**Product**
A hot-pluggable optical transceiver module for data-centre switches and network cards. It carries 200 Gb/s each way (200GBASE-SR4) between a QSFP slot and a multimode fibre cable.

**Who needs it**
Operators linking racks in one hall. Technicians swap modules in running equipment, between crowded cables, without tools.

**Goals**
- 200,000 a year.
- Factory cost $95 at most, of which $5 for all mechanical parts.
- Reach 70 m on OM3 and 100 m on OM4 fibre.
- 5 W at most from 3.3 V; case 0 to 70 °C.
- 60 g at most.
- 135 mm long at most, with the release drawn out. Outside the cage, at most 21 mm wide and 13 mm high.
- The release is gripped at least 40 mm in front of the cage, with the cable plugged in. It takes 30 N at most and survives 90 N.
- Latched, the module holds against a 125 N pull.
- Radio emissions within class A in the host.
- The optical port stays clean until a cable is fitted.

**Must fit: the cage (SFF-8661)**
- Body 18.35 x 8.5 mm over the rear 52 mm.
- Stop face 4.2 mm from the rear tip; the cage's two side flaps catch 29.6 mm ahead of it.
- The host's heat sink rides on the flat top.

**Must fit: the host connector (SFF-8679)**
- Card edge 16.4 x 1.0 mm, 38 contacts at 0.8 mm, underside 2.25 mm above the body's bottom, edge 2.5 mm behind the stop face.
- Up to 60 N on plugging in.

**Must fit: the cable (MPO-12, IEC 61754-7)**
- Plug sleeve 12.4 x 7.7 mm; ridges 9.54 mm over a neck of 8.44 mm; 3 mm cord.
- Fibre end face 8.3 mm behind the catch; pins 0.7 mm at 4.6 mm; fibres at 0.25 mm.
- The plug's spring presses with up to 11.8 N.

---

**What the two neighbours leave me**

The cage and the cable plug fix most of the outside, and they disagree. The body in the cage is 8.5 mm high. The plug's sleeve is 7.7 mm high and needs a mouth of about 8.8 mm, which is taller than the body. So the module needs a nose outside the cage. I let it rise to 10.3 mm above the body's underside and drop 1.2 mm below it, 11.5 mm in all.

The loads are 125 N on the latch, 90 N on the release, 60 N on the card edge at plug-in and 11.8 N from the cable's spring. The heat is mostly one signal processor of 2.8 W. Laser driver, amplifier and lasers add 0.6 + 0.5 + 0.06 = 1.16 W.

**Getting light from the board to the port**

A reach of 100 m on multimode fibre lets me use 850 nm surface-emitting lasers, four out and four photodiodes in, with one fibre for each lane. The dies sit on the board under a bought lens block, whose 45 degree mirror turns the light through 90 degrees.

I could put the lens block straight behind the port, so that the cable's ferrule meets it. Then the plug's 11.8 N would push on a glued optic and through it on the board. The heights don't match either: the fibres at the lens lie 4.9 mm above the underside and the port's axis at 4.4 mm. I choose a short fibre ribbon with a ferrule at each end. The port ferrule rests, through the 0.2 mm keeper of its guide pins, on a bulkhead in the upper shell, so the plug's force ends in the case.

The ferrules' backs are 22 mm apart. With two ferrules of 4 mm that makes 30 mm, and I order the jumper 30.5 mm long, for 0.5 mm of slack in a bow. I estimate length and position errors of 0.35 mm and a ferrule float of 0.14 mm after plating, 0.49 mm together. The ribbon must be bend-insensitive fibre: I estimate a worst radius of 8.7 mm against a limit of 7.5 mm.

**A case that closes round a full-width board**

The card edge is 16.4 mm wide in an 18.35 mm body, which leaves less than 1 mm on each side. Four corner screws would be the obvious way to shut two shells, but an M2 screw has no room beside the rear of the board. So two M2 screws hold the front, between port and board. At the rear two toes on the lower shell wedge at 10 degrees onto the feet of two posts in the upper shell. The posts pass through notches in the board's edges and also locate it, with 0.05 mm of play at each end. They take the plug-in load: about 0.7 mm of straight notch edge bears on each side, so 60 / (2 x 0.7 x 1.0) = 43 MPa on the laminate, which it can bear.

The cost aim decides the shells' process. Milled aluminium would be lighter, but at about a dollar a minute, five minutes of milling spends the whole $5. At 200,000 a year, hot-chamber zinc die casting pays for its tools and fills thin walls; the one between the port's mouth and a spring pocket is 0.65 mm. Zinc costs mass, and the 60 g limit allows it: the module comes to 46 g. Both shells are nickel plated, so that they conduct across the seam. The castings ask for drafted pockets, and the upper shell needs two side slides for its grooves.

For emissions, two tongues of the lower shell lap the seam beside the board, from 27 to 59.7 mm behind the mouth. A conductive silicone gasket, 1.5 mm squeezed to 1.2 mm, seals behind the port.

**Heat goes both ways**

The processor faces up, towards the host's sink. An 8 x 8 mm silicone pad of 6 W/mK, squeezed from 1.5 to 1.2 mm, fills the gap to a boss in the roof. Its resistance is 0.0012 / (6 x 0.000064) = 3.1 K/W, so the chip's 2.8 W costs about 9 K. The optical dies are covered by the lens block and can't reach the roof. Their heat goes down through filled vias and a second pad to the lower shell.

**Letting go of the cage**

A wire bail on the nose is cheap, but the nose is only 20 mm in front of the cage and the grip has to be at least 40 mm out. The bail would have to swing through the 20 mm in front of the nose, where the plug and its cord are. So I take a pull tab. Its pad starts 33.8 mm in front of the nose, about 54 mm from the cage, and lies over the cord.

The tab pulls a slider: one piece of 0.5 mm stainless strip with a band over the nose and an arm in a groove on each side. The cage's flaps fall into dips 0.9 mm deep in the arms, in front of shoulders in the shells. When the arms move 2 mm forward, their tips lift the flaps by 0.8 mm, past the 0.55 mm where a chamfer on the shoulder takes over. The ramp rises 0.9 mm in 2.2 mm, or 22 degrees. Half that length would make it 39 degrees, and with 11 degrees of friction the pull for each newton of flap force would go from 0.65 to 1.2 N.

After the 2 mm, lugs on the arms meet the ends of slots in the lower shell, and further pull draws the module out. At 90 N each lug carries 45 N over 0.5 x 2.4 mm, 38 MPa in shear. The lower shell passes the pull to the two screws, 45 / 2.07 = 22 MPa each. The worst place is the band's corner. I estimate that annealed 304, at 210 MPa, would yield there from about 56 N. At 90 N that corner sees about 340 MPa, so the strip has to be 304 in quarter-hard temper, with 515 MPa; the parts list doesn't give the temper yet.

Two springs return the slider. Each is coiled from 0.25 mm stainless wire, 1.4 mm outside, with 20 active coils and 1.12 N/mm. From 9.6 mm free to 8.45 mm fitted the pair gives 2.6 N, and 7.1 N at full stroke. Solid length is about 5.5 mm and the shortest room 6.45 mm.

**The other pieces**

The slider, the pin keeper and the clip that holds ferrule to lens are progressive stampings. The tab is TPU, moulded over the slider's two front tangs, which saves a fastening step. The receptacle is a separate zinc casting, because its bore and keyway draw along the port's axis and the shells draw across it. The port latch is glass-filled PBT, and the dust plug is EPDM rubber. Gasket, pads and label are die cut. The board is an eight-layer low-loss laminate of the FR4 class with hard-gold contacts. Chips, lens block, jumper, pins and screws are bought.

**Putting it together**

1. Solder the board, bond the dies, then align and glue the lens block.
2. Fit the inner ferrule to the lens and clip it. Fit pins and keeper to the outer ferrule, and slide the receptacle, with latch and gasket, over it.
3. Stick a thermal pad in each shell. Lay the slider's arms, with the tab on, into the upper shell's grooves from the open side, with the band just in front of the nose, and push it 7.3 mm back. The shell's grooves are long enough for the bent arms to make that move.
4. Drop in the springs, then board and port together, so that nothing hangs on the ribbon.
5. Push the lower shell's toes onto the posts, swing it shut and drive two screws.
6. Calibrate, label and plug.

**Check against the brief**

- Cage, card edge and cable sizes: met as drawn; the 38 contacts are left to the board's layout. Nothing stands outside the body's section over the rear 54.8 mm, against 52 mm.
- Length: met, 118.4 mm, or 120.4 mm with the tab drawn out, against 135 mm.
- Front: met, 18.5 mm wide and 11.5 mm high, against 21 and 13 mm.
- Mass: met, 46 g against 60 g.
- Power: met on the budget, 4.5 W against 5 W. The chips take 3.96 W, which leaves 0.54 W for voltage conversion and control.
- Case 0 to 70 °C: to be tested in a cage with its sink.
- Grip distance: met, about 54 mm against 40 mm.
- Release force: to be tested; I estimate 21 N, but it hangs on the stiffness of the cage's flaps.
- 90 N on the release: to be tested. The metal has margin; the moulded joint needs a pull test.
- 125 N on the latch: to be tested. If the flaps span the shoulders, the upper shell alone sees 125 / (2 x 2.45 x 0.55) = 46 MPa.
- 60 N at plug-in: met, 43 MPa on the board's notches, against about 240 MPa for FR4 pressed on its edge.
- 11.8 N from the cable: not shown yet. The bulkhead takes the push, and the port latch's two arms the reaction, 5.9 N each. Behind the hook, an arm of 3 x 0.55 mm sees about 27 MPa with bending; the creep of PBT under this lasting load at 70 °C has to be worked out.
- Reach and emissions: to be tested.
- Clean port: to be tested. The dust plug covers the mouth, but its flange stands 0.4 mm in front of the case and doesn't seal it. If dust gets through, the flange must close on the case.
- Cost: not costed; before tools are ordered, all parts, assembly and testing must be priced against the $95, and the mechanical parts against the $5. Cast shells, stamped strip, the moulded-on tab and only two screws serve it.

Three other weak spots stay open. The soft tab has to lift as the plug's sleeve goes in, and it rests on a thick cable boot; if that hinders the plug, the tab needs a higher arch. The slider's return has little in hand at its end, where the two springs push with only 2.6 N. I still have to set the arms' friction against that, and lengthen the springs if it's too much. The ribbon's worst bend is close to the fibre's limit, because a gentler bow would leave no slack in this length; the jumper's maker has yet to be asked whether the fibre takes it for life.

design.py (build123d, millimetres) builds the pieces and their assembly, and ends with product, the parts list, where each made piece names the folder of its shop programs. Its other words: bodies: what moves as one, the first standing still; joins: how the copies of a body hold; joints: a tree, each at 0 in the pose drawn; loose: taken away before the rest moves; flexible: thin and springy; stops: copies that meet at the end of a range; springs: their two ends; order: each copy with the way it comes from, and how far; show: about six seconds of the product at work; stands: false if it is held, hung or bolted down; mounted: what a wall, door or bench holds; part_of: the larger machine; limbs: a latch, tab or flap that bends as part of its piece; yearly: how many are made in a year; spec: the ratings, loads, sizes and flows of such a product; turn: leaves its place by turning; tools: tool points with their payload. Part 1 of 2:

FILE: design.py
"""QSFP56 200G SR4 optical transceiver. x runs from the port to the card edge; a piece's z = 0 is the underside of the body."""
from math import cos, radians, sin, tan

from build123d import *


# Case: QSFP module, SFF-8661
WIDTH, HEIGHT, LENGTH = 18.35, 8.5, 72.2
HALF = WIDTH / 2
STOP_X = LENGTH - 4.2  # meets the cage's stop tab
SHOULDER_X = STOP_X - 29.6  # the cage's flaps catch here
LEAD_LENGTH, LEAD_DEPTH = 0.8, 0.35  # a lifted flap rides up this chamfer on the shoulder
NOSE_TOP, NOSE_X, NOSE_FOOT = 10.3, 14.3, 16.8
CHIN, CHIN_X, CHIN_FOOT = 1.2, 15.7, 17.4
SEAM, LEDGE, GROOVE_TOP, WALL_END = 2.4, 1.25, 7.05, 64.1
HOOD_Z, RECESS_Z, RAIL = 5.8, 6.8, 0.7
HOOD_SLOT_X, HOOD_SLOT_Y = (STOP_X + 0.2, STOP_X + 1.1), (4.6, 7)
KEY_X, KEY_WIDTH, KEY_Z, NOTCH_X = 51.1, 1.7, 7.2, (67.1, 69.2)
LIP_END, LIP_WIDTH, LIP = 69.3, 13.6, 0.65
DRAFT, SIDE_DRAFT, END_LEAN, PLAY = 2, 0.5, 0.16, 0.1
FLOOR, CEILING, LOW_CEILING, CROSS_WALL = 0.8, 7.7, 6.4, 0.7
SKIRT_Y, SKIRT_END, ROOM_X = 7.4, 1.2, 23
POST_X, POST_Y, POST_SIDE = WALL_END - 3.5, 6.5, 8.3
FOOT_Z, TOE_TOP, HOOK_DEPTH, WEDGE = 1, 2.1, 1, 10  # the toes wedge onto the posts' feet and draw the seam shut
HEEL_X, HEEL_RELIEF, SWING = POST_X + 0.7, 0.2, 3.5  # the lower shell swings shut about its heel
TONGUE_X, TONGUE_END, TONGUE = 27, POST_X - 0.9, 0.65  # laps the seam against radio leakage
REAR_ROOM = 11.4  # width between the posts' walls
SCREWS, SCREW_D, SCREW_LENGTH, SCREW_HEAD = [(20.5, -5.6), (20.5, 5.6)], 2, 6, 3.8
TAP_DRILL, TAP_TOP, DRILL_TOP, SCREW_SUNK, HEAD_HEIGHT = 1.6, 6.75, 7.35, 0.1, 1.2
LABEL_X, LABEL_SIZE, LABEL_R, LABEL_T, LABEL_RECESS = 39, (26, 15), 0.8, 0.1, 0.15

# Latch slider
SHEET, BEND_R, STROKE = 0.5, 0.5, 2
ARM_Y, GROOVE_Y = HALF - SHEET / 2, HALF - SHEET - PLAY
ARM_Z0, ARM_Z1, ARM_END = LEDGE + PLAY, GROOVE_TOP - PLAY, SHOULDER_X - 0.2
ARM_MID = (ARM_Z0 + ARM_Z1) / 2
BAND_X0, BAND_X1 = 0.2, 7.2
DIP, DIP_X0, DIP_X1, DIP_R, END_ROOM = 0.9, 30.4, 33.8, 4, 0.5
TIP_WIDTH, TIP_X, TIP_END, TIP_POCKET_END = 2, SHOULDER_X, 40.6, 40.9  # a ramp of 22 degrees lifts the cage's flap, and slides back from under it
TIP_POCKET = (ARM_MID - TIP_WIDTH / 2 - PLAY, ARM_MID + TIP_WIDTH / 2 + PLAY)
TANG_TOP, JOGGLE, JOGGLE_X = 7.3, 0.6, -0.5
TANG_END, TANG_STEP, TANG_FOOT = -8.3, 4.6, -5
TANG_HOLES, TANG_HOLE_D = [(-3.7, 2.95), (-3.7, 5.7), (-6.6, 5.7)], 1.7  # key the pull tab
WINDOW_X, WINDOW_SIZE = 7.4, (2, 1.8)
LANCE_X0, LANCE_X1, LANCE_HEIGHT, FINGER_X, FINGER_WIDTH, FINGER_Y = 9, 12, 2.3, 10, 1.1, 7.25
LUG_X0, LUG_X1, LUG_Z, LUG_Y, RELIEF, RELIEF_Z = 17.1, 19.5, 1.8, 7.6, 0.6, 2.6
ARM_PATH = [(TANG_END, ARM_Y - JOGGLE), (JOGGLE_X - JOGGLE, ARM_Y - JOGGLE), (JOGGLE_X, ARM_Y), (DIP_X0, ARM_Y),
            (DIP_X1, ARM_Y - DIP), (TIP_X, ARM_Y - DIP), (TIP_END, ARM_Y)]
ARM_RADII = [BEND_R, BEND_R, DIP_R, DIP_R, BEND_R]
ARM_OUTLINE = [(BAND_X0, TANG_TOP), (TANG_END, TANG_TOP), (TANG_END, TANG_STEP), (TANG_FOOT, ARM_Z0), (ARM_END, ARM_Z0),
               (ARM_END, ARM_MID - TIP_WIDTH / 2), (TIP_END, ARM_MID - TIP_WIDTH / 2), (TIP_END, ARM_MID + TIP_WIDTH / 2),
               (ARM_END, ARM_MID + TIP_WIDTH / 2), (ARM_END, ARM_Z1), (BAND_X1, ARM_Z1)]
CORNER_R = 0.3
SPRING_D, SPRING_WIRE, SPRING_COILS, SPRING_FREE, SPRING_X, SPRING_Y = 1.4, 0.25, 20, 9.6, 1.2, 7.9
SPRING_END, SPRING_ROOM = FINGER_X - SHEET / 2 - PLAY, (SPRING_D + PLAY) / 2

# Pull tab
TAB_X, TAB_END, TAB_ARM, TAB_DEPTH, TAB_CORNER, TAB_DRAFT = -2.1, -46.2, 1.85, 3.4, 4, 1
ROOT_X, ROOT_Z, ROOT_STEP = -6.3, 0.7, 1.8
TAB_TOP = [(TAB_X, 8.1), (-10, 8.1), (-22, 7.3), (-34.5, 10.2), (TAB_END, 9.8)]  # the soft pad lies over the patch cord
TAB_SIDE = [(TAB_X, 9.25), (-8, 9.25), (-20, 8.4), (-39, 9.25), (TAB_END, 9.25)]
TAB_RADII, ARM_START, WINDOW_R = [30, 50, 24], -9.4, 1
THUMB_X, THUMB_DEPTH, THUMB_TILT, THUMB_RECESS, TAB_EDGE = -33.8, 1.4, 2, (13.2, 14), 0.4
THUMB_FLOOR = 1.1  # hollow underneath for the cord's boot

# Optical port: MPO-12 adapter, IEC 61754-7, with a short MT ferrule, IEC 61754-5
PORT_Z, MOUTH_WIDTH, MOUTH_HEIGHT, MOUTH_FLAT = 4.4, 13, 8.8, 10.8
CATCH_X, HOOK_GAP, HOOK_TIP = 3.2, 8.5, 1.6
HOOK_BACKS, SLEEVE_END = 10.8, 4.1  # the plug's sleeve, 10.85 inside, slides over the hooks and locks them
BORE_WIDTH, BORE_HEIGHT, KEYWAY_WIDTH, KEYWAY_DEPTH = 9.7, 5.1, 3.5, 0.85
FERRULE_X = CATCH_X + 8.3
MT_WIDTH, MT_HEIGHT, MT_LENGTH, MT_FLANGE = 6.4, 2.5, 4, (0.8, 7, 3)
FERRULE_FLOAT = 0.18  # end play of its flange in the receptacle, before plating
PIN_D, PIN_PITCH, PIN_LENGTH, PIN_PROUD, PIN_NECK, FIBRE_PITCH = 0.7, 4.6, 7, 2.2, 0.45, 0.25
PORT_FRONT, PORT_WIDTH, PORT_HEIGHT, PORT_DRAFT = 3.8, 12, 7.3, 0.5
FLANGE_X, FLANGE_T, FLANGE_EARS, BARREL, BARREL_R = FERRULE_X + 0.4, 1.2, (14.6, 7.2), (8.6, 4.6), 0.6
YOKE_X, YOKE, CLAW_WIDTH = FLANGE_X + FLANGE_T, (12.2, 6.8), 3
KEEPER_X, KEEPER_T, KEEPER_HOLE, KEEPER_SLOT, KEEPER_NOTCH = FERRULE_X + MT_LENGTH, 0.2, 0.5, 0.42, 3.5
KEEPER_RELIEF = 1  # slots and notch run on past the pins, so that the fingers between them spring
BULKHEAD_X, BULKHEAD_T, LEAD_IN = KEEPER_X + KEEPER_T, 1.2, (0.45, 0.9)  # backs the gasket and takes the plug's spring force
GASKET_T, GASKET, GASKET_HOLE, GASKET_R = 1.5, (11.2, 6.8), (8.4, 4.4), 1
GASKET_X = BULKHEAD_X - 0.8 * GASKET_T
CHANNEL, CHANNEL_MOUTH = PIN_PITCH + PIN_D + 0.6, PORT_Z + 1  # the ribbon's way between the screws
RIBBON, RIBBON_BOW, RIBBON_R = (3.1, 0.3), 3.1, 14  # bend-insensitive fibre, good to R 7.5
PLUG_X, PLUG_FLANGE, PLUG_T, PLUG_NOSE, PLUG_NOSE_END = -0.4, (13.6, 9.8), 2.1, (9.2, 5), 8.8
PLUG_NECK, PLUG_BEAD, PLUG_RIBS, PLUG_COLLAR = 8.8, 9.6, (8.65, 4.05), 0.8
GRIP_END, GRIP_WIDTH, GRIP_T, GRIP_BAR, GRIP_EDGE, DIMPLE_PITCH = -12.4, 9.6, 2, (1.8, 5.2), 0.5, 1.05
PLUG_OUT = PLUG_NOSE_END + 0.5

# Board: QSFP card edge, SFF-8679
CARD_WIDTH, CARD_T, CARD_Z, CARD_EDGE = 16.4, 1.0, 2.25, STOP_X + 2.5
CARD_TOP = CARD_Z + CARD_T
CARD_FRONT, NECK_WIDTH, NECK_END, WAIST_WIDTH, CARD_LEDGE = 25, 12.4, 42.5, 15.2, 0.5
WAIST_X = NECK_END + (WAIST_WIDTH - NECK_WIDTH) / 2
CARD_NOTCH = (POST_X - PLAY / 2, WALL_END + PLAY / 2)
CARD_OUTLINE = [(CARD_FRONT, NECK_WIDTH / 2), (NECK_END, NECK_WIDTH / 2), (WAIST_X, WAIST_WIDTH / 2),
                (CARD_NOTCH[0], WAIST_WIDTH / 2), (CARD_NOTCH[0], POST_Y - PLAY), (CARD_NOTCH[1], POST_Y - PLAY),
                (CARD_NOTCH[1], CARD_WIDTH / 2), (CARD_EDGE, CARD_WIDTH / 2)]
CARD_OUTLINE += [(x, -y) for x, y in reversed(CARD_OUTLINE)]
CARD_R = 0.5
PIPS, PIP = [(CARD_FRONT + 1, NECK_WIDTH / 2 - 0.2), (WAIST_X + 2, WAIST_WIDTH / 2 - 0.2)], (0.1, 0.22, PLAY + 0.02)
DSP_X, DSP_SIZE, DSP_HEIGHT = 55, 10, 1.6
PAD_SIZE, PAD_R, PAD_T, PAD_FITTED = 8, 0.5, 1.5, 1.2
LENS_X, LENS_LENGTH, LENS_WIDTH, LENS_HEIGHT, LENS_AXIS, LENS_UNDERCUT = 41.5, 7.7, 10, 3.45, 1.65, 15
ARRAY_X, ARRAY_Y, ARRAY = LENS_X + 1.7, 4 * FIBRE_PITCH, (0.8, 1.2, 0.2)  # under fibres 1 to 4 and 9 to 12
DIE_X, DIE_Y, DIE = LENS_X + 4.1, 2, (2, 3.2, 0.25)
CLIP_T, CLIP_R, CLIP_WIDTH, CLIP_NOTCH, CLIP_NOTCH_DEPTH = 0.2, 0.8, 7, 3.6, 4
CLIP_LEAN, CLIP_FLARE, CLIP_FREE = 25, 1.1, 6  # each leg is bent 6 degrees further than it sits, for about 5 N
CLIP_DROP = LENS_HEIGHT - LENS_AXIS
CLIP_SPAN = MT_LENGTH + LENS_LENGTH - CLIP_DROP * tan(radians(LENS_UNDERCUT)) + CLIP_T / 4  # from knee to knee
CLIP_X = LENS_X - MT_LENGTH + CLIP_SPAN / 2
CLIP_PATH = [(CLIP_SPAN / 2 + (CLIP_DROP + CLIP_T / 2) * tan(radians(CLIP_LEAN)), CLIP_T / 2), (CLIP_SPAN / 2, -CLIP_DROP),
             (CLIP_SPAN / 2 + CLIP_FLARE * sin(radians(CLIP_LEAN)), -CLIP_DROP - CLIP_FLARE * cos(radians(CLIP_LEAN)))]


def block(x0, x1, y0, y1, z0, z1):
    return Solid.make_box(x1 - x0, y1 - y0, z1 - z0, Plane((x0, y0, z0)))


def both_sides(shape):
    return [shape, shape.mirror(Plane.XZ)]


def long_edges(builder, z):
    return builder.edges().filter_by(Axis.X).filter_by_position(Axis.Z, z - 0.01, z + 0.01)


def pocket(x0, x1, width, z0, z1, radius=0.6, taper=DRAFT):
    """A cored pocket or a boss that narrows by the draft from z0 to z1."""
    base = Plane(((x0 + x1) / 2, 0, z0), x_dir=(1, 0, 0), z_dir=(0, 0, z1 - z0))
    with BuildPart() as core:
        with BuildSketch(base):
            RectangleRounded(x1 - x0, width, radius)
        extrude(amount=abs(z1 - z0))
        draft(core.faces() - core.faces().filter_by(Plane.XY), base, taper)
        fillet(core.faces().sort_by(Axis(base.origin, base.z_dir))[-1].edges(), min(0.3, abs(z1 - z0) / 2))
    return core.part


def bent_strip(path, radii, thickness):
    """The section of a strip along its middle line, with these inside radii."""
    with BuildSketch() as section:
        with BuildLine():
            FilletPolyline(path, radius=[r + thickness / 2 for r in radii])
        trace(line_width=thickness)
    return section.sketch


def mouth_section(inset=0):
    """The port's mouth about its axis; it takes the MPO plug's sleeve of 12.4 x 7.7."""
    side, flat, top, seam = MOUTH_WIDTH / 2 - inset, MOUTH_FLAT / 2 - inset, MOUTH_HEIGHT / 2 - inset, SEAM - PORT_Z
    with BuildSketch() as section:
        with BuildLine():
            wall = Polyline((0, -top), (flat, -top), (side, seam), (side - PLAY, 0.6))
            TangentArc(wall @ 1, (flat, top), tangent=wall % 1)
            Line((flat, top), (0, top))
            mirror(about=Plane.YZ)
        make_face()
    return section.sketch


def across_port(x):
    return Plane.YZ.offset(x).shift_origin((x, 0, PORT_Z))


def lead_in(x, z, back, up, width):
    """A chamfer on the edge at x, z, which lies across the case; back and up are 1 or -1."""
    with BuildPart() as wedge:
        with BuildSketch(Plane.XZ):
            Polygon((x - back * PLAY, z), (x + back * LEAD_IN[0], z), (x - back * PLAY, z + up * (LEAD_IN[1] + 2 * PLAY)), align=None)
        extrude(amount=width / 2, both=True)
    return wedge.part


def port_room(toward):
    """What the port takes of a shell: toward is 1 for the upper and -1 for the lower. The gasket holds the flange against its slot's front."""
    ear, slot_end = FLANGE_EARS[0] / 2 + PLAY, YOKE_X + PLAY
    with BuildPart() as room:
        for x0, x1 in ((-1, FLANGE_X - 3), (FLANGE_X, slot_end)):
            with BuildSketch(across_port(x0)):
                add(mouth_section())
            extrude(amount=x1 - x0)
        add(block(FLANGE_X, slot_end, -ear, ear, PORT_Z - FLANGE_EARS[1] / 2 - PLAY, PORT_Z + FLANGE_EARS[1] / 2 + PLAY))
        add(pocket(FLANGE_X - 4, BULKHEAD_X, YOKE[0] + 0.6, SEAM, PORT_Z + toward * (PORT_HEIGHT / 2 + 0.05)))
        add(pocket(GASKET_X - 1, BULKHEAD_X, GASKET[0] + 0.8, SEAM, PORT_Z + toward * (PORT_HEIGHT / 2 + 0.05), 0.4, SIDE_DRAFT))  # the gasket's seat
        for x, back, width in ((FLANGE_X, -1, 2 * ear), (slot_end, 1, 2 * ear), (BULKHEAD_X, 1, GASKET[0] + 4 * PLAY)):  # lead flange and gasket in
            add(lead_in(x, SEAM, back, toward, width))
    return room.part


def card_seat(margin, x0, x1, z0, z1):
    """The board's neck and waist, wider by a margin on each side."""
    shift = margin * tan(radians(45 / 2))
    side = [(x0, NECK_WIDTH / 2), (NECK_END - shift, NECK_WIDTH / 2), (WAIST_X - shift, WAIST_WIDTH / 2), (x1, WAIST_WIDTH / 2)]
    with BuildPart() as seat:
        with BuildSketch(Plane.XY.offset(z0)):
            Polygon(*[(x, -y - margin) for x, y in side], *[(x, y + margin) for x, y in reversed(side)], align=None)
        extrude(amount=z1 - z0)
    return seat.part


def hook_wedge(x0, x1, z0, z1, y0, y1):
    """A toe or its slot; the underside rises from z0 at the post's front."""
    with BuildPart() as wedge:
        with BuildSketch(Plane.XZ.offset(-y1)):
            Polygon(*[(x, z0 + (x - POST_X) * tan(radians(WEDGE))) for x in (x0, x1)], (x1, z1), (x0, z1), align=None)
        extrude(amount=y1 - y0)
    return wedge.part


def arm_groove(travel, top):
    """The room of one slider arm; the cage's flap falls into its deep end."""
    with BuildPart() as groove:
        with BuildSketch(Plane.XY.offset(LEDGE)):
            Polygon((0, GROOVE_Y), (DIP_X0 - travel - END_ROOM, GROOVE_Y), (DIP_X1 - travel - END_ROOM, GROOVE_Y - DIP), (SHOULDER_X, GROOVE_Y - DIP),
                    (SHOULDER_X, HALF - LEAD_DEPTH), (SHOULDER_X + LEAD_LENGTH, HALF), (0, HALF), align=None)
        extrude(amount=top - LEDGE)
    return groove.part

def make_upper_shell():
    with BuildPart() as shell:
        with BuildSketch(Plane.XZ):
            Polygon((0, LEDGE), (SKIRT_END, LEDGE), (SKIRT_END, SEAM), (WALL_END, SEAM), (WALL_END + END_LEAN, HOOD_Z), (LENGTH - 1, HOOD_Z),
                    (LENGTH, HOOD_Z + 0.3), (LENGTH, HEIGHT), (NOSE_FOOT, HEIGHT), (NOSE_X, NOSE_TOP), (END_LEAN, NOSE_TOP), align=None)
        extrude(amount=HALF, both=True)
        draft(shell.faces().filter_by(Plane.XZ), Plane.XY.offset(SEAM), SIDE_DRAFT)
        for z, radius in ((NOSE_TOP, BEND_R + SHEET), (HEIGHT, 0.25)):
            fillet(long_edges(shell, z), radius)
        # stop face between two rails, and the key groove
        add(block(STOP_X, LENGTH, RAIL - HALF, HALF - RAIL, RECESS_Z, HEIGHT), mode=Mode.SUBTRACT)
        add(block(KEY_X, LENGTH, RAIL - HALF, RAIL - HALF + KEY_WIDTH, KEY_Z, HEIGHT), mode=Mode.SUBTRACT)
        add(block(*NOTCH_X, -HALF, RAIL - HALF, KEY_Z, HEIGHT), mode=Mode.SUBTRACT)
        add(both_sides(block(*HOOD_SLOT_X, *HOOD_SLOT_Y, HOOD_Z, RECESS_Z)), mode=Mode.SUBTRACT)
        # seat of the slider's band, grooves of its arms
        with BuildSketch(Plane.YZ):
            Rectangle(2 * WIDTH, 2 * NOSE_TOP)
            RectangleRounded(2 * GROOVE_Y, 2 * (NOSE_TOP - SHEET - PLAY), BEND_R, mode=Mode.SUBTRACT)
        extrude(amount=BAND_X1, mode=Mode.SUBTRACT)
        add(both_sides(arm_groove(BAND_X1 + PLAY, GROOVE_TOP)), mode=Mode.SUBTRACT)
        fillet(shell.edges().filter_by(Axis.Y).filter_by_position(Axis.Z, GROOVE_TOP - 0.01, GROOVE_TOP + 0.01).group_by(Axis.X)[0], CORNER_R + PLAY)
        add(both_sides(block(SHOULDER_X, TIP_POCKET_END, GROOVE_Y - DIP, HALF, *TIP_POCKET)), mode=Mode.SUBTRACT)
        add(both_sides(block(SPRING_X, FINGER_X + 0.8, SPRING_Y - SPRING_ROOM, HALF, 0, ARM_MID + SPRING_ROOM)), mode=Mode.SUBTRACT)  # spring pockets
        add(block(0, SKIRT_END, -SKIRT_Y, SKIRT_Y, 0, SEAM), mode=Mode.SUBTRACT)
        # rooms of the port, the keeper's square seat and the ribbon's channel
        add(port_room(1), mode=Mode.SUBTRACT)
        add(block(FLANGE_X - 4, FLANGE_X, -3, 3, SEAM, PORT_Z + MOUTH_HEIGHT / 2), mode=Mode.SUBTRACT)
        add(block(KEEPER_X, BULKHEAD_X, -MT_FLANGE[1] / 2 - PLAY, MT_FLANGE[1] / 2 + PLAY, SEAM, PORT_Z + MT_FLANGE[2] / 2 + PLAY), mode=Mode.SUBTRACT)
        add(pocket(BULKHEAD_X - 1, CARD_FRONT, CHANNEL, SEAM, CHANNEL_MOUTH), mode=Mode.SUBTRACT)
        add(lead_in(BULKHEAD_X, CHANNEL_MOUTH, 1, 1, CHANNEL - 1), mode=Mode.SUBTRACT)
        add(pocket(BULKHEAD_X + BULKHEAD_T, CARD_FRONT, CHANNEL + 4 * PLAY, SEAM, CEILING), mode=Mode.SUBTRACT)
        # rooms of the board and the rebate for the tongues; crush pips and the DSP's pad press the board onto the lower shell's ledges
        add(card_seat(PLAY, CARD_FRONT - PLAY, POST_X, SEAM, CARD_TOP + PLAY), mode=Mode.SUBTRACT)
        add(card_seat(TONGUE + 2 * PLAY, TONGUE_X - PLAY, WALL_END + 1, SEAM, CARD_TOP + PLAY), mode=Mode.SUBTRACT)
        add(pocket(ROOM_X, DSP_X - DSP_SIZE / 2 - 0.1, NECK_WIDTH - 2 * CARD_LEDGE, SEAM, CEILING), mode=Mode.SUBTRACT)
        add(pocket(WAIST_X, POST_X, WAIST_WIDTH - 2 * CARD_LEDGE, SEAM, LOW_CEILING), mode=Mode.SUBTRACT)
        add(pocket(DSP_X, WALL_END - CROSS_WALL, REAR_ROOM, SEAM, LOW_CEILING), mode=Mode.SUBTRACT)
        add(block(POST_X, WALL_END + 1, -POST_Y, POST_Y, SEAM, CARD_TOP + 0.2), mode=Mode.SUBTRACT)
        add(pocket(DSP_X - PAD_SIZE / 2 - 0.2, DSP_X + PAD_SIZE / 2 + 0.2, PAD_SIZE + 0.4, LOW_CEILING, CARD_TOP + DSP_HEIGHT + PAD_FITTED))
        with Locations([(x, s * y, CARD_TOP + PLAY) for x, y in PIPS for s in (-1, 1)]):
            Cone(*PIP, align=(Align.CENTER, Align.CENTER, Align.MAX))
        # posts locate the board by its notches and hook the lower shell
        with BuildSketch(Plane.XY.offset(CARD_TOP + 2 * PLAY)), Locations([((POST_X + WALL_END) / 2, s * (POST_Y + POST_SIDE) / 2) for s in (-1, 1)]):
            RectangleRounded(WALL_END - POST_X, POST_SIDE - POST_Y, CARD_R)
        extrude(amount=-CARD_TOP - 2 * PLAY, taper=DRAFT / 2)
        add(both_sides(block(POST_X, WALL_END, POST_Y + CARD_R, HALF - RAIL, SEAM, CARD_TOP + PLAY)))
        add(both_sides(hook_wedge(POST_X, POST_X + HOOK_DEPTH, FOOT_Z, TOE_TOP + 2 * PLAY, POST_Y, HALF)), mode=Mode.SUBTRACT)
        with Locations(Plane.XY.offset(SEAM)), Locations(SCREWS):
            Cylinder(SCREW_D / 2, TAP_TOP - SEAM, align=(Align.CENTER, Align.CENTER, Align.MIN), mode=Mode.SUBTRACT)
            Cylinder(TAP_DRILL / 2, DRILL_TOP - SEAM, align=(Align.CENTER, Align.CENTER, Align.MIN), mode=Mode.SUBTRACT)
    return shell.part


def make_lower_shell():
    with BuildPart() as shell:
        with BuildSketch(Plane.XZ):
            Polygon((END_LEAN / 3, -CHIN), (CHIN_X, -CHIN), (CHIN_FOOT, 0), (WALL_END, 0), (WALL_END, SEAM - HEEL_RELIEF), (HEEL_X, SEAM),
                    (0, SEAM), (0, LEDGE), align=None)
        extrude(amount=HALF, both=True)
        draft(shell.faces().filter_by(Plane.XZ), Plane.XY.offset(SEAM), -SIDE_DRAFT)
        for z in (-CHIN, 0):
            fillet(long_edges(shell, z), 0.3)
        add(block(WALL_END, LIP_END, -LIP_WIDTH / 2, LIP_WIDTH / 2, 0, LIP))  # guards the card's underside
        add(both_sides(arm_groove(STROKE, SEAM)), mode=Mode.SUBTRACT)
        add(both_sides(block(0, SKIRT_END + PLAY, SKIRT_Y - PLAY, HALF, LEDGE, SEAM)), mode=Mode.SUBTRACT)
        # ribs close the spring pockets; the slots' front ends stop the slider's lugs
        add(both_sides(block(SPRING_X + 0.4, FINGER_X + 0.6, SPRING_Y - SPRING_ROOM + PLAY, GROOVE_Y, SEAM, ARM_MID - SPRING_ROOM)))
        add(both_sides(block(LUG_X0 - STROKE, LUG_X1 + 0.3, LUG_Y - 0.2, HALF, LEDGE, SEAM)), mode=Mode.SUBTRACT)
        add(port_room(-1), mode=Mode.SUBTRACT)
        # the tongues, the board's rooms between them, and the pedestal under the optical dies
        add(card_seat(PLAY + TONGUE, TONGUE_X, TONGUE_END, SEAM, CARD_TOP))
        add(card_seat(PLAY, CARD_FRONT - PLAY, TONGUE_END, CARD_Z, CARD_TOP), mode=Mode.SUBTRACT)
        add(pocket(CARD_FRONT, WAIST_X + 2, NECK_WIDTH - 2 * CARD_LEDGE, SEAM, FLOOR), mode=Mode.SUBTRACT)
        add(pocket(WAIST_X, TONGUE_END, WAIST_WIDTH - 2 * CARD_LEDGE, SEAM, FLOOR), mode=Mode.SUBTRACT)
        add(pocket(DSP_X, WALL_END - CROSS_WALL, REAR_ROOM, SEAM, FLOOR), mode=Mode.SUBTRACT)
        add(block(TONGUE_END, WALL_END, -POST_SIDE - PLAY, POST_SIDE + PLAY, CARD_Z - 0.2, SEAM), mode=Mode.SUBTRACT)
        add(pocket(DIE_X - PAD_SIZE / 2 - 0.2, DIE_X + PAD_SIZE / 2 + 0.2, PAD_SIZE + 0.4, FLOOR, CARD_Z - PAD_FITTED))
        # windows for the posts, and the toes that wedge onto their feet, each by a crush pip
        add(both_sides(block(POST_X - PLAY, WALL_END, POST_Y - PLAY, POST_SIDE + PLAY, 0, SEAM)), mode=Mode.SUBTRACT)
        add(both_sides(hook_wedge(POST_X - PLAY, POST_X + HOOK_DEPTH - 0.2, FOOT_Z + PLAY, TOE_TOP, POST_Y - PLAY, POST_SIDE + PLAY)))
        sole = Plane((POST_X, 0, FOOT_Z + PLAY)).rotated((0, -WEDGE, 0))
        with Locations(sole), Locations([(HOOK_DEPTH / 2 - PLAY, s * (POST_Y + POST_SIDE) / 2) for s in (-1, 1)]):
            Cone(*PIP, align=(Align.CENTER, Align.CENTER, Align.MAX))
        with BuildSketch(), Locations((LABEL_X, 0)):
            RectangleRounded(LABEL_SIZE[0] + 0.6, LABEL_SIZE[1] + 0.6, 1.1)
        extrude(amount=LABEL_RECESS, mode=Mode.SUBTRACT)
        recess = SCREW_HEAD / 2 + PLAY  # the cone of ISO 15065, sunk in a recess that takes the head's rim
        with Locations(Plane((0, 0, SCREW_SUNK + HEAD_HEIGHT + SCREW_D / 2 - recess), x_dir=(1, 0, 0), z_dir=(0, 0, -1))), Locations(SCREWS):
            CounterSinkHole(SCREW_D / 2 + 2 * PLAY, recess, counter_sink_angle=90)
    return shell.part


def make_slider():
    with BuildPart() as slider:
        with BuildSketch():
            add(bent_strip(ARM_PATH, ARM_RADII, SHEET))
        extrude(amount=NOSE_TOP)
        with BuildSketch(Plane.XZ) as side:
            Polygon(*ARM_OUTLINE, (BAND_X1, HEIGHT), (BAND_X0, HEIGHT), align=None)
            fillet(side.vertices().filter_by_position(Axis.Y, 0, TANG_TOP), CORNER_R)
            with Locations(TANG_HOLES):
                Circle(TANG_HOLE_D / 2, mode=Mode.SUBTRACT)
            with Locations((WINDOW_X, ARM_MID)):
                RectangleRounded(*WINDOW_SIZE, CORNER_R, mode=Mode.SUBTRACT)
            with Locations(((LANCE_X0 + LANCE_X1) / 2, ARM_MID)):
                RectangleRounded(LANCE_X1 - LANCE_X0, LANCE_HEIGHT, CORNER_R, mode=Mode.SUBTRACT)
            with Locations(((LUG_X0 + LUG_X1) / 2, 0)):
                Rectangle(LUG_X1 - LUG_X0 + 2 * RELIEF, 2 * RELIEF_Z, mode=Mode.SUBTRACT)
        extrude(amount=-WIDTH, mode=Mode.INTERSECT)
        # the finger that the spring pushes, and the stop lug
        with BuildSketch(Plane.XY.offset(ARM_MID)):
            add(bent_strip([(LANCE_X0, ARM_Y), (FINGER_X, ARM_Y), (FINGER_X, FINGER_Y)], [BEND_R], SHEET))
        extrude(amount=FINGER_WIDTH / 2, both=True)
        with BuildSketch(Plane.YZ.offset(LUG_X0)):
            add(bent_strip([(ARM_Y, RELIEF_Z), (ARM_Y, LUG_Z), (LUG_Y, LUG_Z)], [BEND_R], SHEET))
        extrude(amount=LUG_X1 - LUG_X0, dir=(1, 0, 0))
        mirror(about=Plane.XZ)
        with BuildSketch(Plane.YZ.offset(BAND_X0)):
            top = NOSE_TOP - SHEET / 2
            add(bent_strip([(-ARM_Y, HEIGHT), (-ARM_Y, top), (ARM_Y, top), (ARM_Y, HEIGHT)], [BEND_R] * 2, SHEET))
        extrude(amount=BAND_X1 - BAND_X0, dir=(1, 0, 0))
    return slider.part


def tab_plan(inset):
    """The tab seen from above, waisted between root and pad."""
    side = [(x, y - inset) for x, y in [(0, TAB_SIDE[0][1]), *TAB_SIDE[1:-1], (TAB_END + inset, TAB_SIDE[-1][1])]]
    radii = [*TAB_RADII, TAB_CORNER - inset]
    with BuildSketch() as plan:
        with BuildLine():
            FilletPolyline(side + [(x, -y) for x, y in reversed(side)], radius=radii + radii[::-1])
            Line(side[0], (0, -side[0][1]))
        make_face()
    return plan.sketch


def tab_underside():
    return [(x, z - TAB_DEPTH) for x, z in [(ARM_START, TAB_TOP[0][1]), *TAB_TOP[2:]]]


def thumb_recess(side):
    """The finger pad's recess: side is 1 above its floor and -1 below."""
    floor = Plane((THUMB_X, 0, TAB_TOP[3][1] - THUMB_DEPTH)).rotated((0, -THUMB_TILT, 0))
    with BuildPart() as recess:
        with BuildSketch(floor.offset(min(0, side * THUMB_FLOOR))), Locations((3, 0)):
            RectangleRounded(*THUMB_RECESS, TAB_CORNER - TAB_ARM, align=(Align.MAX, Align.CENTER))
        extrude(amount=side * 2 * THUMB_DEPTH, taper=-15)
        fillet(recess.faces().sort_by(Axis.Z, reverse=side < 0)[0].edges(), 0.9)
    return recess.part


def make_pull_tab(keyed=True):
    lean = NOSE_TOP * tan(radians(TAB_DRAFT))
    with BuildPart() as tab:
        for z, inset in ((0, 0), (NOSE_TOP, lean)):
            with BuildSketch(Plane.XY.offset(z)):
                add(tab_plan(inset))
        loft(ruled=True)
        with BuildSketch(Plane.XZ):
            with BuildLine():
                top, under = TAB_TOP, tab_underside()
                FilletPolyline(top, radius=TAB_RADII)
                FilletPolyline(under, radius=TAB_RADII[1:])
                Line(top[-1], under[-1])
                Polyline(under[0], (ROOT_X, ROOT_STEP), (ROOT_X + 0.1, ROOT_Z), (TAB_X + lean, ROOT_Z), top[0])
            make_face()
        extrude(amount=WIDTH, both=True, mode=Mode.INTERSECT)
        with BuildPart(mode=Mode.SUBTRACT) as window:  # between the arms
            for z, inset in ((0, TAB_ARM), (NOSE_TOP, TAB_ARM - lean)):
                with BuildSketch(Plane.XY.offset(z)):
                    add(tab_plan(inset))
            loft(ruled=True)
            split(bisect_by=Plane((THUMB_X, 0, TAB_TOP[3][1] - TAB_DEPTH), z_dir=(NOSE_TOP, 0, lean)))
            fillet(window.faces().sort_by(Axis.X)[0].edges().sort_by(SortBy.LENGTH)[:2], WINDOW_R)
        crown = tab.faces().filter_by(lambda face: face.normal_at().Z > 0.9)
        fillet([edge for edge in crown.edges() if sum(edge in face.edges() for face in crown) == 1], TAB_EDGE)
        add([thumb_recess(1), thumb_recess(-1)], mode=Mode.SUBTRACT)
        if keyed:
            add(make_slider(), mode=Mode.SUBTRACT)
    return tab.part


def make_receptacle():
    """Its origin is on the port's axis."""
    with BuildPart() as port:
        with BuildSketch(Plane.YZ.offset(FLANGE_X)):
            add(mouth_section(PLAY))
            RectangleRounded(*FLANGE_EARS, BARREL_R)
            with GridLocations((BORE_WIDTH + YOKE[0]) / 2 + PLAY, 0, 2, 1):  # windows for the latch's arms
                Rectangle((YOKE[0] - BORE_WIDTH) / 2 + 2 * PLAY, CLAW_WIDTH + 2 * PLAY, mode=Mode.SUBTRACT)
        extrude(amount=FLANGE_T)
        # two guide plates, the upper with the keyway
        side, top, edge = PORT_WIDTH / 2, PORT_HEIGHT / 2, CLAW_WIDTH / 2 + 0.3
        with BuildSketch(Plane.YZ.offset(FLANGE_X)):
            half = [(BORE_WIDTH / 2 - 0.6, BORE_HEIGHT / 2), (BORE_WIDTH / 2, edge), (side, edge), (side, edge + 0.6), (side - 0.9, top)]
            Polygon(*half, *[(-y, z) for y, z in reversed(half)], align=None)
            mirror(about=Plane.XZ)
            Rectangle(KEYWAY_WIDTH + 2, MOUTH_HEIGHT / 2 - PLAY, align=(Align.CENTER, Align.MIN))
            Rectangle(KEYWAY_WIDTH + 2, BORE_HEIGHT, mode=Mode.SUBTRACT)
            Rectangle(KEYWAY_WIDTH, BORE_HEIGHT / 2 + KEYWAY_DEPTH, align=(Align.CENTER, Align.MIN), mode=Mode.SUBTRACT)
        extrude(amount=FLANGE_X - PORT_FRONT, dir=(-1, 0, 0), taper=PORT_DRAFT)
        # the shielding barrel round the ferrule, and a pad that closes the latch's yoke to back the gasket all round
        with BuildSketch(Plane.YZ.offset(YOKE_X)):
            RectangleRounded(*BARREL, BARREL_R)
        extrude(amount=KEEPER_X - YOKE_X, taper=2 * PORT_DRAFT)
        add(block(YOKE_X, GASKET_X, -GASKET[0] / 2, GASKET[0] / 2, CLAW_WIDTH / 2 + PLAY, GASKET[1] / 2))
        for (width, height), depth in (((MT_WIDTH, MT_HEIGHT), KEEPER_X - FLANGE_X), (MT_FLANGE[1:], MT_FLANGE[0] + FERRULE_FLOAT)):
            with BuildSketch(Plane.YZ.offset(KEEPER_X)):
                Rectangle(width + 2 * PLAY, height + 2 * PLAY)
            extrude(amount=-depth, taper=PORT_DRAFT, mode=Mode.SUBTRACT)
    return port.part


def make_port_latch():
    """Its origin is on the port's axis. The hooks fall into the MPO plug's neck of 8.44, behind its ridge of 9.54."""
    inner, outer, hook, back = BORE_WIDTH / 2, YOKE[0] / 2, HOOK_GAP / 2, HOOK_BACKS / 2
    with BuildPart() as latch:
        with BuildSketch():
            Polygon((GASKET_X, inner), (GASKET_X, outer), (YOKE_X, outer), (SLEEVE_END + 2.7, outer - 0.15), (SLEEVE_END, back), (HOOK_TIP + 0.6, back), (HOOK_TIP, back - 0.25),
                    (HOOK_TIP, inner), (CATCH_X - 0.7, hook), (CATCH_X - 0.2, hook), (CATCH_X + 0.2, inner), align=None)
        extrude(amount=CLAW_WIDTH / 2, both=True)
        mirror(about=Plane.XZ)
        with BuildSketch(Plane.YZ.offset(YOKE_X)) as yoke:
            with Locations((0, CLAW_WIDTH / 2)):
                Rectangle(YOKE[0], (YOKE[1] + CLAW_WIDTH) / 2, align=(Align.CENTER, Align.MAX))
            chamfer(yoke.vertices().group_by(Axis.Y)[0], 0.6)
            RectangleRounded(BARREL[0] + PLAY, BARREL[1] + PLAY, BARREL_R, mode=Mode.SUBTRACT)
        extrude(amount=GASKET_X - YOKE_X)
    return latch.part


def make_gasket():
    with BuildPart() as gasket:
        with BuildSketch():
            RectangleRounded(*GASKET, GASKET_R)
            RectangleRounded(*GASKET_HOLE, BARREL_R, mode=Mode.SUBTRACT)
        extrude(amount=GASKET_T)
    return gasket.part

def make_ferrule():
    """Short MT-12; its origin is the middle of the polished face."""
    with BuildPart() as ferrule:
        Box(MT_LENGTH, MT_WIDTH, MT_HEIGHT, align=(Align.MIN, Align.CENTER, Align.CENTER))
        with Locations((MT_LENGTH, 0, 0)):
            Box(*MT_FLANGE, align=(Align.MAX, Align.CENTER, Align.CENTER))
        with BuildSketch(Plane.YZ), GridLocations(PIN_PITCH, 0, 2, 1):
            Circle(PIN_D / 2)
        extrude(amount=MT_LENGTH, mode=Mode.SUBTRACT)
        with BuildSketch(Plane.YZ), GridLocations(FIBRE_PITCH, 0, 12, 1):
            Circle(0.125 / 2)
        extrude(amount=0.05, mode=Mode.SUBTRACT)
    return ferrule.part


def make_ribbon():  # its bow holds 0.5 of slack, for the ferrule's float and the tolerance between port and lens
    end, rise = LENS_X - MT_LENGTH - KEEPER_X, CARD_TOP + LENS_AXIS - PORT_Z
    with BuildPart() as ribbon:
        with BuildSketch(Plane.XZ):
            add(bent_strip([(0, 0), (end / 8, 0), (end / 2, RIBBON_BOW), (end - end / 8, rise), (end, rise)], [RIBBON_R] * 3, RIBBON[1]))
        extrude(amount=RIBBON[0] / 2, both=True)
    return ribbon.part


def make_guide_pin():
    with BuildPart() as pin:
        with BuildSketch():
            r, neck, groove = PIN_D / 2, PIN_NECK / 2, KEEPER_T + 0.02
            Polygon((-PIN_PROUD, 0), (-PIN_PROUD, 0.15), (0.4 - PIN_PROUD, r), (MT_LENGTH, r), (MT_LENGTH, neck), (MT_LENGTH + groove, neck),
                    (MT_LENGTH + groove, r), (PIN_LENGTH - PIN_PROUD, r), (PIN_LENGTH - PIN_PROUD, 0), align=None)
        revolve(axis=Axis.X)
    return pin.part


def make_pin_keeper():  # its keyholes click over the pins' necks
    with BuildPart() as keeper:
        with BuildSketch():
            RectangleRounded(*MT_FLANGE[1:], CORNER_R)
            with Locations((0, KEEPER_RELIEF - MT_FLANGE[2] / 2)):
                with GridLocations(PIN_PITCH, 0, 2, 1):
                    SlotOverall(MT_FLANGE[2], KEEPER_SLOT, rotation=90, mode=Mode.SUBTRACT)
                RectangleRounded(KEEPER_NOTCH, MT_FLANGE[2], CORNER_R, mode=Mode.SUBTRACT)
            with GridLocations(PIN_PITCH, 0, 2, 1):
                Circle(KEEPER_HOLE / 2, mode=Mode.SUBTRACT)
        extrude(amount=KEEPER_T)
    return keeper.part


def make_lens_block():  # its lenslets are left out
    mirror_x = ARRAY_X - LENS_X
    with BuildPart() as lens:
        with BuildSketch(Plane.XZ) as side:  # the clip snaps behind the undercut rear face
            Polygon((0, 0), (LENS_LENGTH - LENS_HEIGHT * tan(radians(LENS_UNDERCUT)), 0), (LENS_LENGTH, LENS_HEIGHT), (0, LENS_HEIGHT), align=None)
            fillet(side.vertices().sort_by(Axis.X)[-1], CLIP_R)
        extrude(amount=LENS_WIDTH / 2, both=True)
        add(block(0.7, LENS_LENGTH - 1.5, 0.7 - LENS_WIDTH / 2, LENS_WIDTH / 2 - 0.7, 0, 0.7), mode=Mode.SUBTRACT)  # covers the dies
        with BuildSketch(Plane.XZ):  # the 45 degree mirror
            Polygon((mirror_x - 0.6, LENS_AXIS + 0.6), (mirror_x + 0.5, LENS_AXIS - 0.5), (mirror_x + 1.2, LENS_AXIS - 0.5),
                    (mirror_x + 1.2, LENS_HEIGHT), (mirror_x - 0.6, LENS_HEIGHT), align=None)
        extrude(amount=7 * FIBRE_PITCH, both=True, mode=Mode.SUBTRACT)
        with BuildSketch(Plane.YZ), Locations((0, LENS_AXIS)), GridLocations(PIN_PITCH, 0, 2, 1):
            Circle(PIN_D / 2 - 0.005)
        extrude(amount=-1.5)
    return lens.part


def make_ferrule_clip():  # its knees bear at the height of the fibres, and its flared tips lead it on
    with BuildPart() as clip:
        with BuildSketch(Plane.XZ):
            add(bent_strip([(-x, z) for x, z in reversed(CLIP_PATH)] + CLIP_PATH, [CLIP_R] * 4, CLIP_T))
        extrude(amount=CLIP_WIDTH / 2, both=True)
        with BuildSketch(), Locations((-CLIP_SPAN / 2, 0)):  # two fingers straddle the ribbon
            RectangleRounded(2 * CLIP_NOTCH_DEPTH, CLIP_NOTCH, 0.5)
        extrude(amount=LENS_HEIGHT, both=True, mode=Mode.SUBTRACT)
    return clip.part


def make_board():
    with BuildPart() as board:
        with BuildSketch() as outline:
            Polygon(*reversed(CARD_OUTLINE), align=None)
            fillet(outline.vertices(), CARD_R)
        extrude(amount=CARD_T)
    return board.part


def make_chip(size):
    with BuildPart() as chip:
        Box(*size, align=(Align.CENTER, Align.CENTER, Align.MIN))
    return chip.part


def make_thermal_pad():
    with BuildPart() as pad:
        with BuildSketch():
            RectangleRounded(PAD_SIZE, PAD_SIZE, PAD_R)
        extrude(amount=PAD_T)
    return pad.part


def make_label():
    with BuildPart() as label:
        with BuildSketch():
            RectangleRounded(*LABEL_SIZE, LABEL_R)
        extrude(amount=LABEL_T)
    return label.part


def make_dust_plug():
    """Its origin is on the port's axis."""
    bar, back = GRIP_END + GRIP_BAR[0], PLUG_X - PLUG_T
    with BuildPart() as plug:
        with BuildSketch(), Locations(((GRIP_END + PLUG_X) / 2, 0)):
            RectangleRounded(PLUG_X - GRIP_END, GRIP_WIDTH, 0.8)
        extrude(amount=GRIP_BAR[1] / 2, both=True, taper=DRAFT)
        fillet(plug.edges().filter_by(lambda edge: abs(edge.center().Z) > GRIP_T), GRIP_EDGE)
        with BuildSketch(Plane.XZ) as scoops:  # finger scoops above and below
            Polygon((bar, GRIP_T / 2), (back, GRIP_T / 2), (back, GRIP_BAR[1]), (bar, GRIP_BAR[1]), align=None)
            fillet(scoops.vertices().group_by(Axis.Y)[0].sort_by(Axis.X)[0], 1.6)
            mirror(about=Plane.XZ)
        extrude(amount=GRIP_WIDTH, both=True, mode=Mode.SUBTRACT)
        with Locations([((bar + back) / 2 + 0.3, 0, s * (GRIP_T / 2 + 0.15)) for s in (-1, 1)]), GridLocations(DIMPLE_PITCH, DIMPLE_PITCH, 4, 7):
            Sphere(0.28, rotation=(90, 0, 0), mode=Mode.SUBTRACT)
        with BuildSketch(Plane.YZ.offset(PLUG_X)):
            RectangleRounded(*PLUG_FLANGE, 1.3)
        extrude(amount=-PLUG_T)
        fillet(plug.faces().filter_by_position(Axis.X, back - 0.01, back + 0.01)[0].outer_wire().edges(), GRIP_EDGE)
        with BuildSketch(Plane.YZ.offset(PLUG_X)):  # the hollow collar stands in the mouth, short of the hooks
            add(mouth_section(0.3))
            add(mouth_section(0.3 + PLUG_COLLAR), mode=Mode.SUBTRACT)
        extrude(amount=HOOK_TIP - 0.6 - PLUG_X)
        with BuildSketch(Plane.YZ.offset(PLUG_X)):  # the nose; its corner ribs are squeezed in the bore
            RectangleRounded(*PLUG_NOSE, 1)
            with GridLocations(*PLUG_RIBS, 2, 2):
                Circle(0.5)
        extrude(amount=PLUG_NOSE_END - PLUG_X)
        add(both_sides(block(PLUG_X, CATCH_X + 0.2, PLUG_NECK / 2, PLUG_BEAD / 2, -CLAW_WIDTH / 2, CLAW_WIDTH / 2)), mode=Mode.SUBTRACT)
        with BuildSketch():  # the latch's hooks fall in before this bead
            Polygon((CATCH_X, PLUG_NECK / 2), (CATCH_X + 3, PLUG_NECK / 2), (CATCH_X + 1.2, PLUG_BEAD / 2), (CATCH_X + 0.2, PLUG_BEAD / 2), align=None)
            mirror(about=Plane.XZ)
        extrude(amount=CLAW_WIDTH / 2, both=True)
        with BuildSketch(Plane.YZ.offset(PLUG_NOSE_END)):
            RectangleRounded(PLUG_NOSE[0] - 1.8, PLUG_NOSE[1] - 1.8, 0.8)
        extrude(amount=-PLUG_NOSE_END + 1, taper=1, mode=Mode.SUBTRACT)
    return plug.part


def make_spring():
    """The room of the coil as it is fitted."""
    with BuildPart() as spring:
        with BuildSketch():
            Circle(SPRING_D / 2)
            Circle(SPRING_D / 2 - SPRING_WIRE, mode=Mode.SUBTRACT)
        extrude(amount=SPRING_END - SPRING_X)
    return spring.part


def make_screw():
    """ISO 7046; its origin is the middle of the head's top."""
    r, head = SCREW_D / 2, SCREW_HEAD / 2
    with BuildPart() as screw:
        with BuildSketch(Plane.XZ):
            Polygon((0, 0), (0, -SCREW_LENGTH), (r - 0.2, -SCREW_LENGTH), (r, 0.2 - SCREW_LENGTH), (r, -HEAD_HEIGHT), (head, head - r - HEAD_HEIGHT), (head, 0), align=None)
        revolve(axis=Axis.Z)
        for turn in (0, 90):
            with BuildSketch(Plane.XZ.rotated((0, 0, turn))):
                Polygon((-1, 0), (-0.3, -1), (0.3, -1), (1, 0), align=None)
            extrude(amount=0.22, both=True, mode=Mode.SUBTRACT)
    return screw.part


if __name__ == "__main__":
    body = Pos(0, 0, CHIN)
    port, card = body * Pos(0, 0, PORT_Z), body * Pos(0, 0, CARD_TOP)
    upright = Plane.YZ.location
    pad, spring, screw, pin, ferrule = make_thermal_pad(), make_spring(), make_screw(), make_guide_pin(), make_ferrule()
    assembly = Compound(children=[
        body * make_upper_shell(),  # Upper shell-1
        body * make_lower_shell(),  # Lower shell-1
        *[body * Pos(x, y, SCREW_SUNK) * Rot(180, 0, 0) * screw for x, y in SCREWS],  # Screw
        body * make_slider(),  # Latch slider-1
        body * make_pull_tab(),  # Pull tab-1
        *[body * Pos(SPRING_X, s * SPRING_Y, ARM_MID) * upright * spring for s in (-1, 1)],  # Return spring
        port * make_receptacle(),  # MPO receptacle-1
        port * make_port_latch(),  # Port latch-1
        port * Pos(GASKET_X, 0) * upright * make_gasket(),  # EMI gasket-1
        port * Pos(FERRULE_X, 0) * ferrule,  # Port ferrule-1
        *[port * Pos(FERRULE_X, s * PIN_PITCH / 2) * pin for s in (-1, 1)],  # Guide pin
        port * Pos(KEEPER_X, 0) * upright * make_pin_keeper(),  # Pin keeper-1
        port * Pos(KEEPER_X, 0) * make_ribbon(),  # Fibre ribbon-1
        card * Pos(LENS_X, 0, LENS_AXIS) * Rot(0, 0, 180) * ferrule,  # Lens ferrule-1
        card * Pos(LENS_X, 0) * make_lens_block(),  # Lens block-1
        card * Pos(CLIP_X, 0, LENS_HEIGHT) * make_ferrule_clip(),  # Ferrule clip-1
        body * Pos(0, 0, CARD_Z) * make_board(),  # Circuit board-1
        card * Pos(DSP_X, 0) * make_chip((DSP_SIZE, DSP_SIZE, DSP_HEIGHT)),  # DSP-1
        card * Pos(DIE_X, DIE_Y) * make_chip(DIE),  # Laser driver-1
        card * Pos(DIE_X, -DIE_Y) * make_chip(DIE),  # Amplifier-1
        card * Pos(ARRAY_X, ARRAY_Y) * make_chip(ARRAY),  # VCSEL array-1
        card * Pos(ARRAY_X, -ARRAY_Y) * make_chip(ARRAY),
        card * Pos(DSP_X, 0, DSP_HEIGHT + PAD_FITTED - PAD_T) * pad,  # Thermal pad-1
        body * Pos(DIE_X, 0, CARD_Z - PAD_FITTED) * pad,  # Thermal pad-2
        body * Pos(LABEL_X, 0, LABEL_RECESS - LABEL_T) * make_label(),  # Label-1
        port * make_dust_plug(),  # Dust plug-1
    ])

JUMPER = "fibre jumper, 30.5 +-0.15 long, with two short MT-12 ferrules, 50/125 bend-insensitive OM4, flat polish"
OPTICS = ["DSP-1", "Laser driver-1", "Amplifier-1", "VCSEL array-1", "Photodiode array-1"]
product = {
    "name": "QSFP56 200G SR4 optical transceiver",
    "yearly": 200000,
    "pieces": {
        "Upper shell": {"folder": "upper_shell", "material": "zinc", "finish": "nickel"},
        "Lower shell": {"folder": "lower_shell", "material": "zinc", "finish": "nickel"},
        "Latch slider": {"folder": "latch_slider", "material": "stainless steel 304", "finish": "stainless steel"},
        "Pull tab": {"folder": "pull_tab", "material": "TPU", "finish": "#dcb48e plastic"},
        "Return spring": {"folder": "return_spring", "material": "stainless steel 304", "finish": "stainless steel"},
        "MPO receptacle": {"folder": "mpo_receptacle", "material": "zinc", "finish": "nickel"},
        "Port latch": {"folder": "port_latch", "material": "PBT-GF30 V0", "finish": "black plastic", "flexible": True},
        "EMI gasket": {"folder": "emi_gasket", "material": "silicone", "finish": "grey rubber"},  # conductive, filled with nickel-graphite
        "Pin keeper": {"folder": "pin_keeper", "material": "stainless spring steel 301", "finish": "stainless steel"},
        "Ferrule clip": {"folder": "ferrule_clip", "material": "stainless spring steel 301", "finish": "stainless steel", "flexible": True},
        "Circuit board": {"folder": "circuit_board", "material": "FR4", "finish": "green"},  # low-loss laminate
        "Thermal pad": {"folder": "thermal_pad", "material": "silicone", "finish": "#9fb4c8 rubber"},  # soft gap filler of 6 W/mK
        "Label": {"folder": "label", "material": "PET", "finish": "white plastic"},
        "Dust plug": {"folder": "dust_plug", "material": "rubber EPDM", "finish": "black rubber"},
        "Screw": {"bought": "countersunk screw ISO 7046 M2 x 6, cross recess H0, with locking patch", "material": "stainless steel 304", "finish": "stainless steel", "grams": 0.15,
                  "threads": [{"male": True, "d": SCREW_D, "pitch": 0.4, "from": [0, 0, -HEAD_HEIGHT], "to": [0, 0, -SCREW_LENGTH]}]},
        "Port ferrule": {"bought": JUMPER, "material": "PPS-GF40", "finish": "#333335 plastic", "grams": 0.13},
        "Lens ferrule": {"bought": JUMPER, "material": "PPS-GF40", "finish": "#333335 plastic", "grams": 0.13},
        "Fibre ribbon": {"bought": JUMPER, "material": "glass", "finish": "#5fd0d8 plastic", "grams": 0.02},
        "Guide pin": {"bought": "MT guide pin 0.7 x 7, grooved", "material": "stainless steel 420", "finish": "stainless steel", "grams": 0.02},
        "Lens block": {"bought": "lens array 4 + 4 for MT ferrule, 45 degree mirror, PEI", "material": "PEI", "finish": "clear", "grams": 0.22},
        "DSP": {"bought": "PAM4 DSP chip 4 x 53 Gb/s, BGA 10 x 10, 0.8 V 2.8 W", "material": "silicon", "finish": "black plastic", "grams": 0.4},
        "Laser driver": {"bought": "quad VCSEL driver chip, bare die, 3.3 V 0.6 W", "material": "silicon", "finish": "dark grey", "grams": 0.004},
        "Amplifier": {"bought": "quad transimpedance amplifier chip, bare die, 3.3 V 0.5 W", "material": "silicon", "finish": "dark grey", "grams": 0.004},
        "VCSEL array": {"bought": "VCSEL array 1 x 4, 850 nm, bare die, 0.06 W", "material": "gallium arsenide", "finish": "gold", "grams": 0.001},
        "Photodiode array": {"bought": "PIN photodiode array 1 x 4, 850 nm, bare die", "material": "gallium arsenide", "finish": "gold", "grams": 0.001},
    },
    "bodies": {"case": ["Upper shell-1"], "slider": ["Latch slider-1", "Pull tab-1"], "plug": ["Dust plug-1"]},
    "joins": [["Pull tab-1", "Latch slider-1", "overmould"], ["DSP-1", "Circuit board-1", "solder"],
              *[[copy, "Circuit board-1", "glue"] for copy in [*OPTICS[1:], "Lens block-1"]],  # bond wires also join each die to its lands
              ["Ferrule clip-1", "Lens block-1", "snap"],
              ["Thermal pad-1", "Upper shell-1", "glue"], ["Thermal pad-2", "Lower shell-1", "glue"], ["Label-1", "Lower shell-1", "glue"]],  # the pads hold by their own tack
    "joints": [{"name": "latch", "type": "slide", "on": "case", "moves": "slider", "at": [LUG_X0, 0, CHIN + ARM_MID], "axis": [-1, 0, 0], "range": [0, STROKE]},
               {"name": "dust plug", "type": "slide", "on": "case", "moves": "plug", "at": [0, 0, CHIN + PORT_Z], "axis": [-1, 0, 0], "range": [0, PLUG_OUT], "loose": True}],
    "stops": [{"joint": "latch", "at": 0, "between": ["Latch slider-1", "Upper shell-1"]},
              {"joint": "latch", "at": STROKE, "between": ["Latch slider-1", "Lower shell-1"]}],
    "limbs": [{"name": name, "of": "Port latch-1", "box": [[0, s * 5.2 - 1.2, -CLAW_WIDTH], [YOKE_X, s * 5.2 + 1.2, CLAW_WIDTH]],
               "at": [YOKE_X, s * (BORE_WIDTH + YOKE[0]) / 4, 0], "axis": [0, 0, -s], "range": [0, 3.5]}  # the MPO plug's sleeve locks them shut
              for name, s in (("near hook", -1), ("far hook", 1))],
    "springs": [{"copy": f"Return spring-{n}", "from": ["case", [SPRING_X, s * SPRING_Y, CHIN + ARM_MID]], "to": ["slider", [SPRING_END, s * SPRING_Y, CHIN + ARM_MID]]}
                for n, s in ((1, -1), (2, 1))],
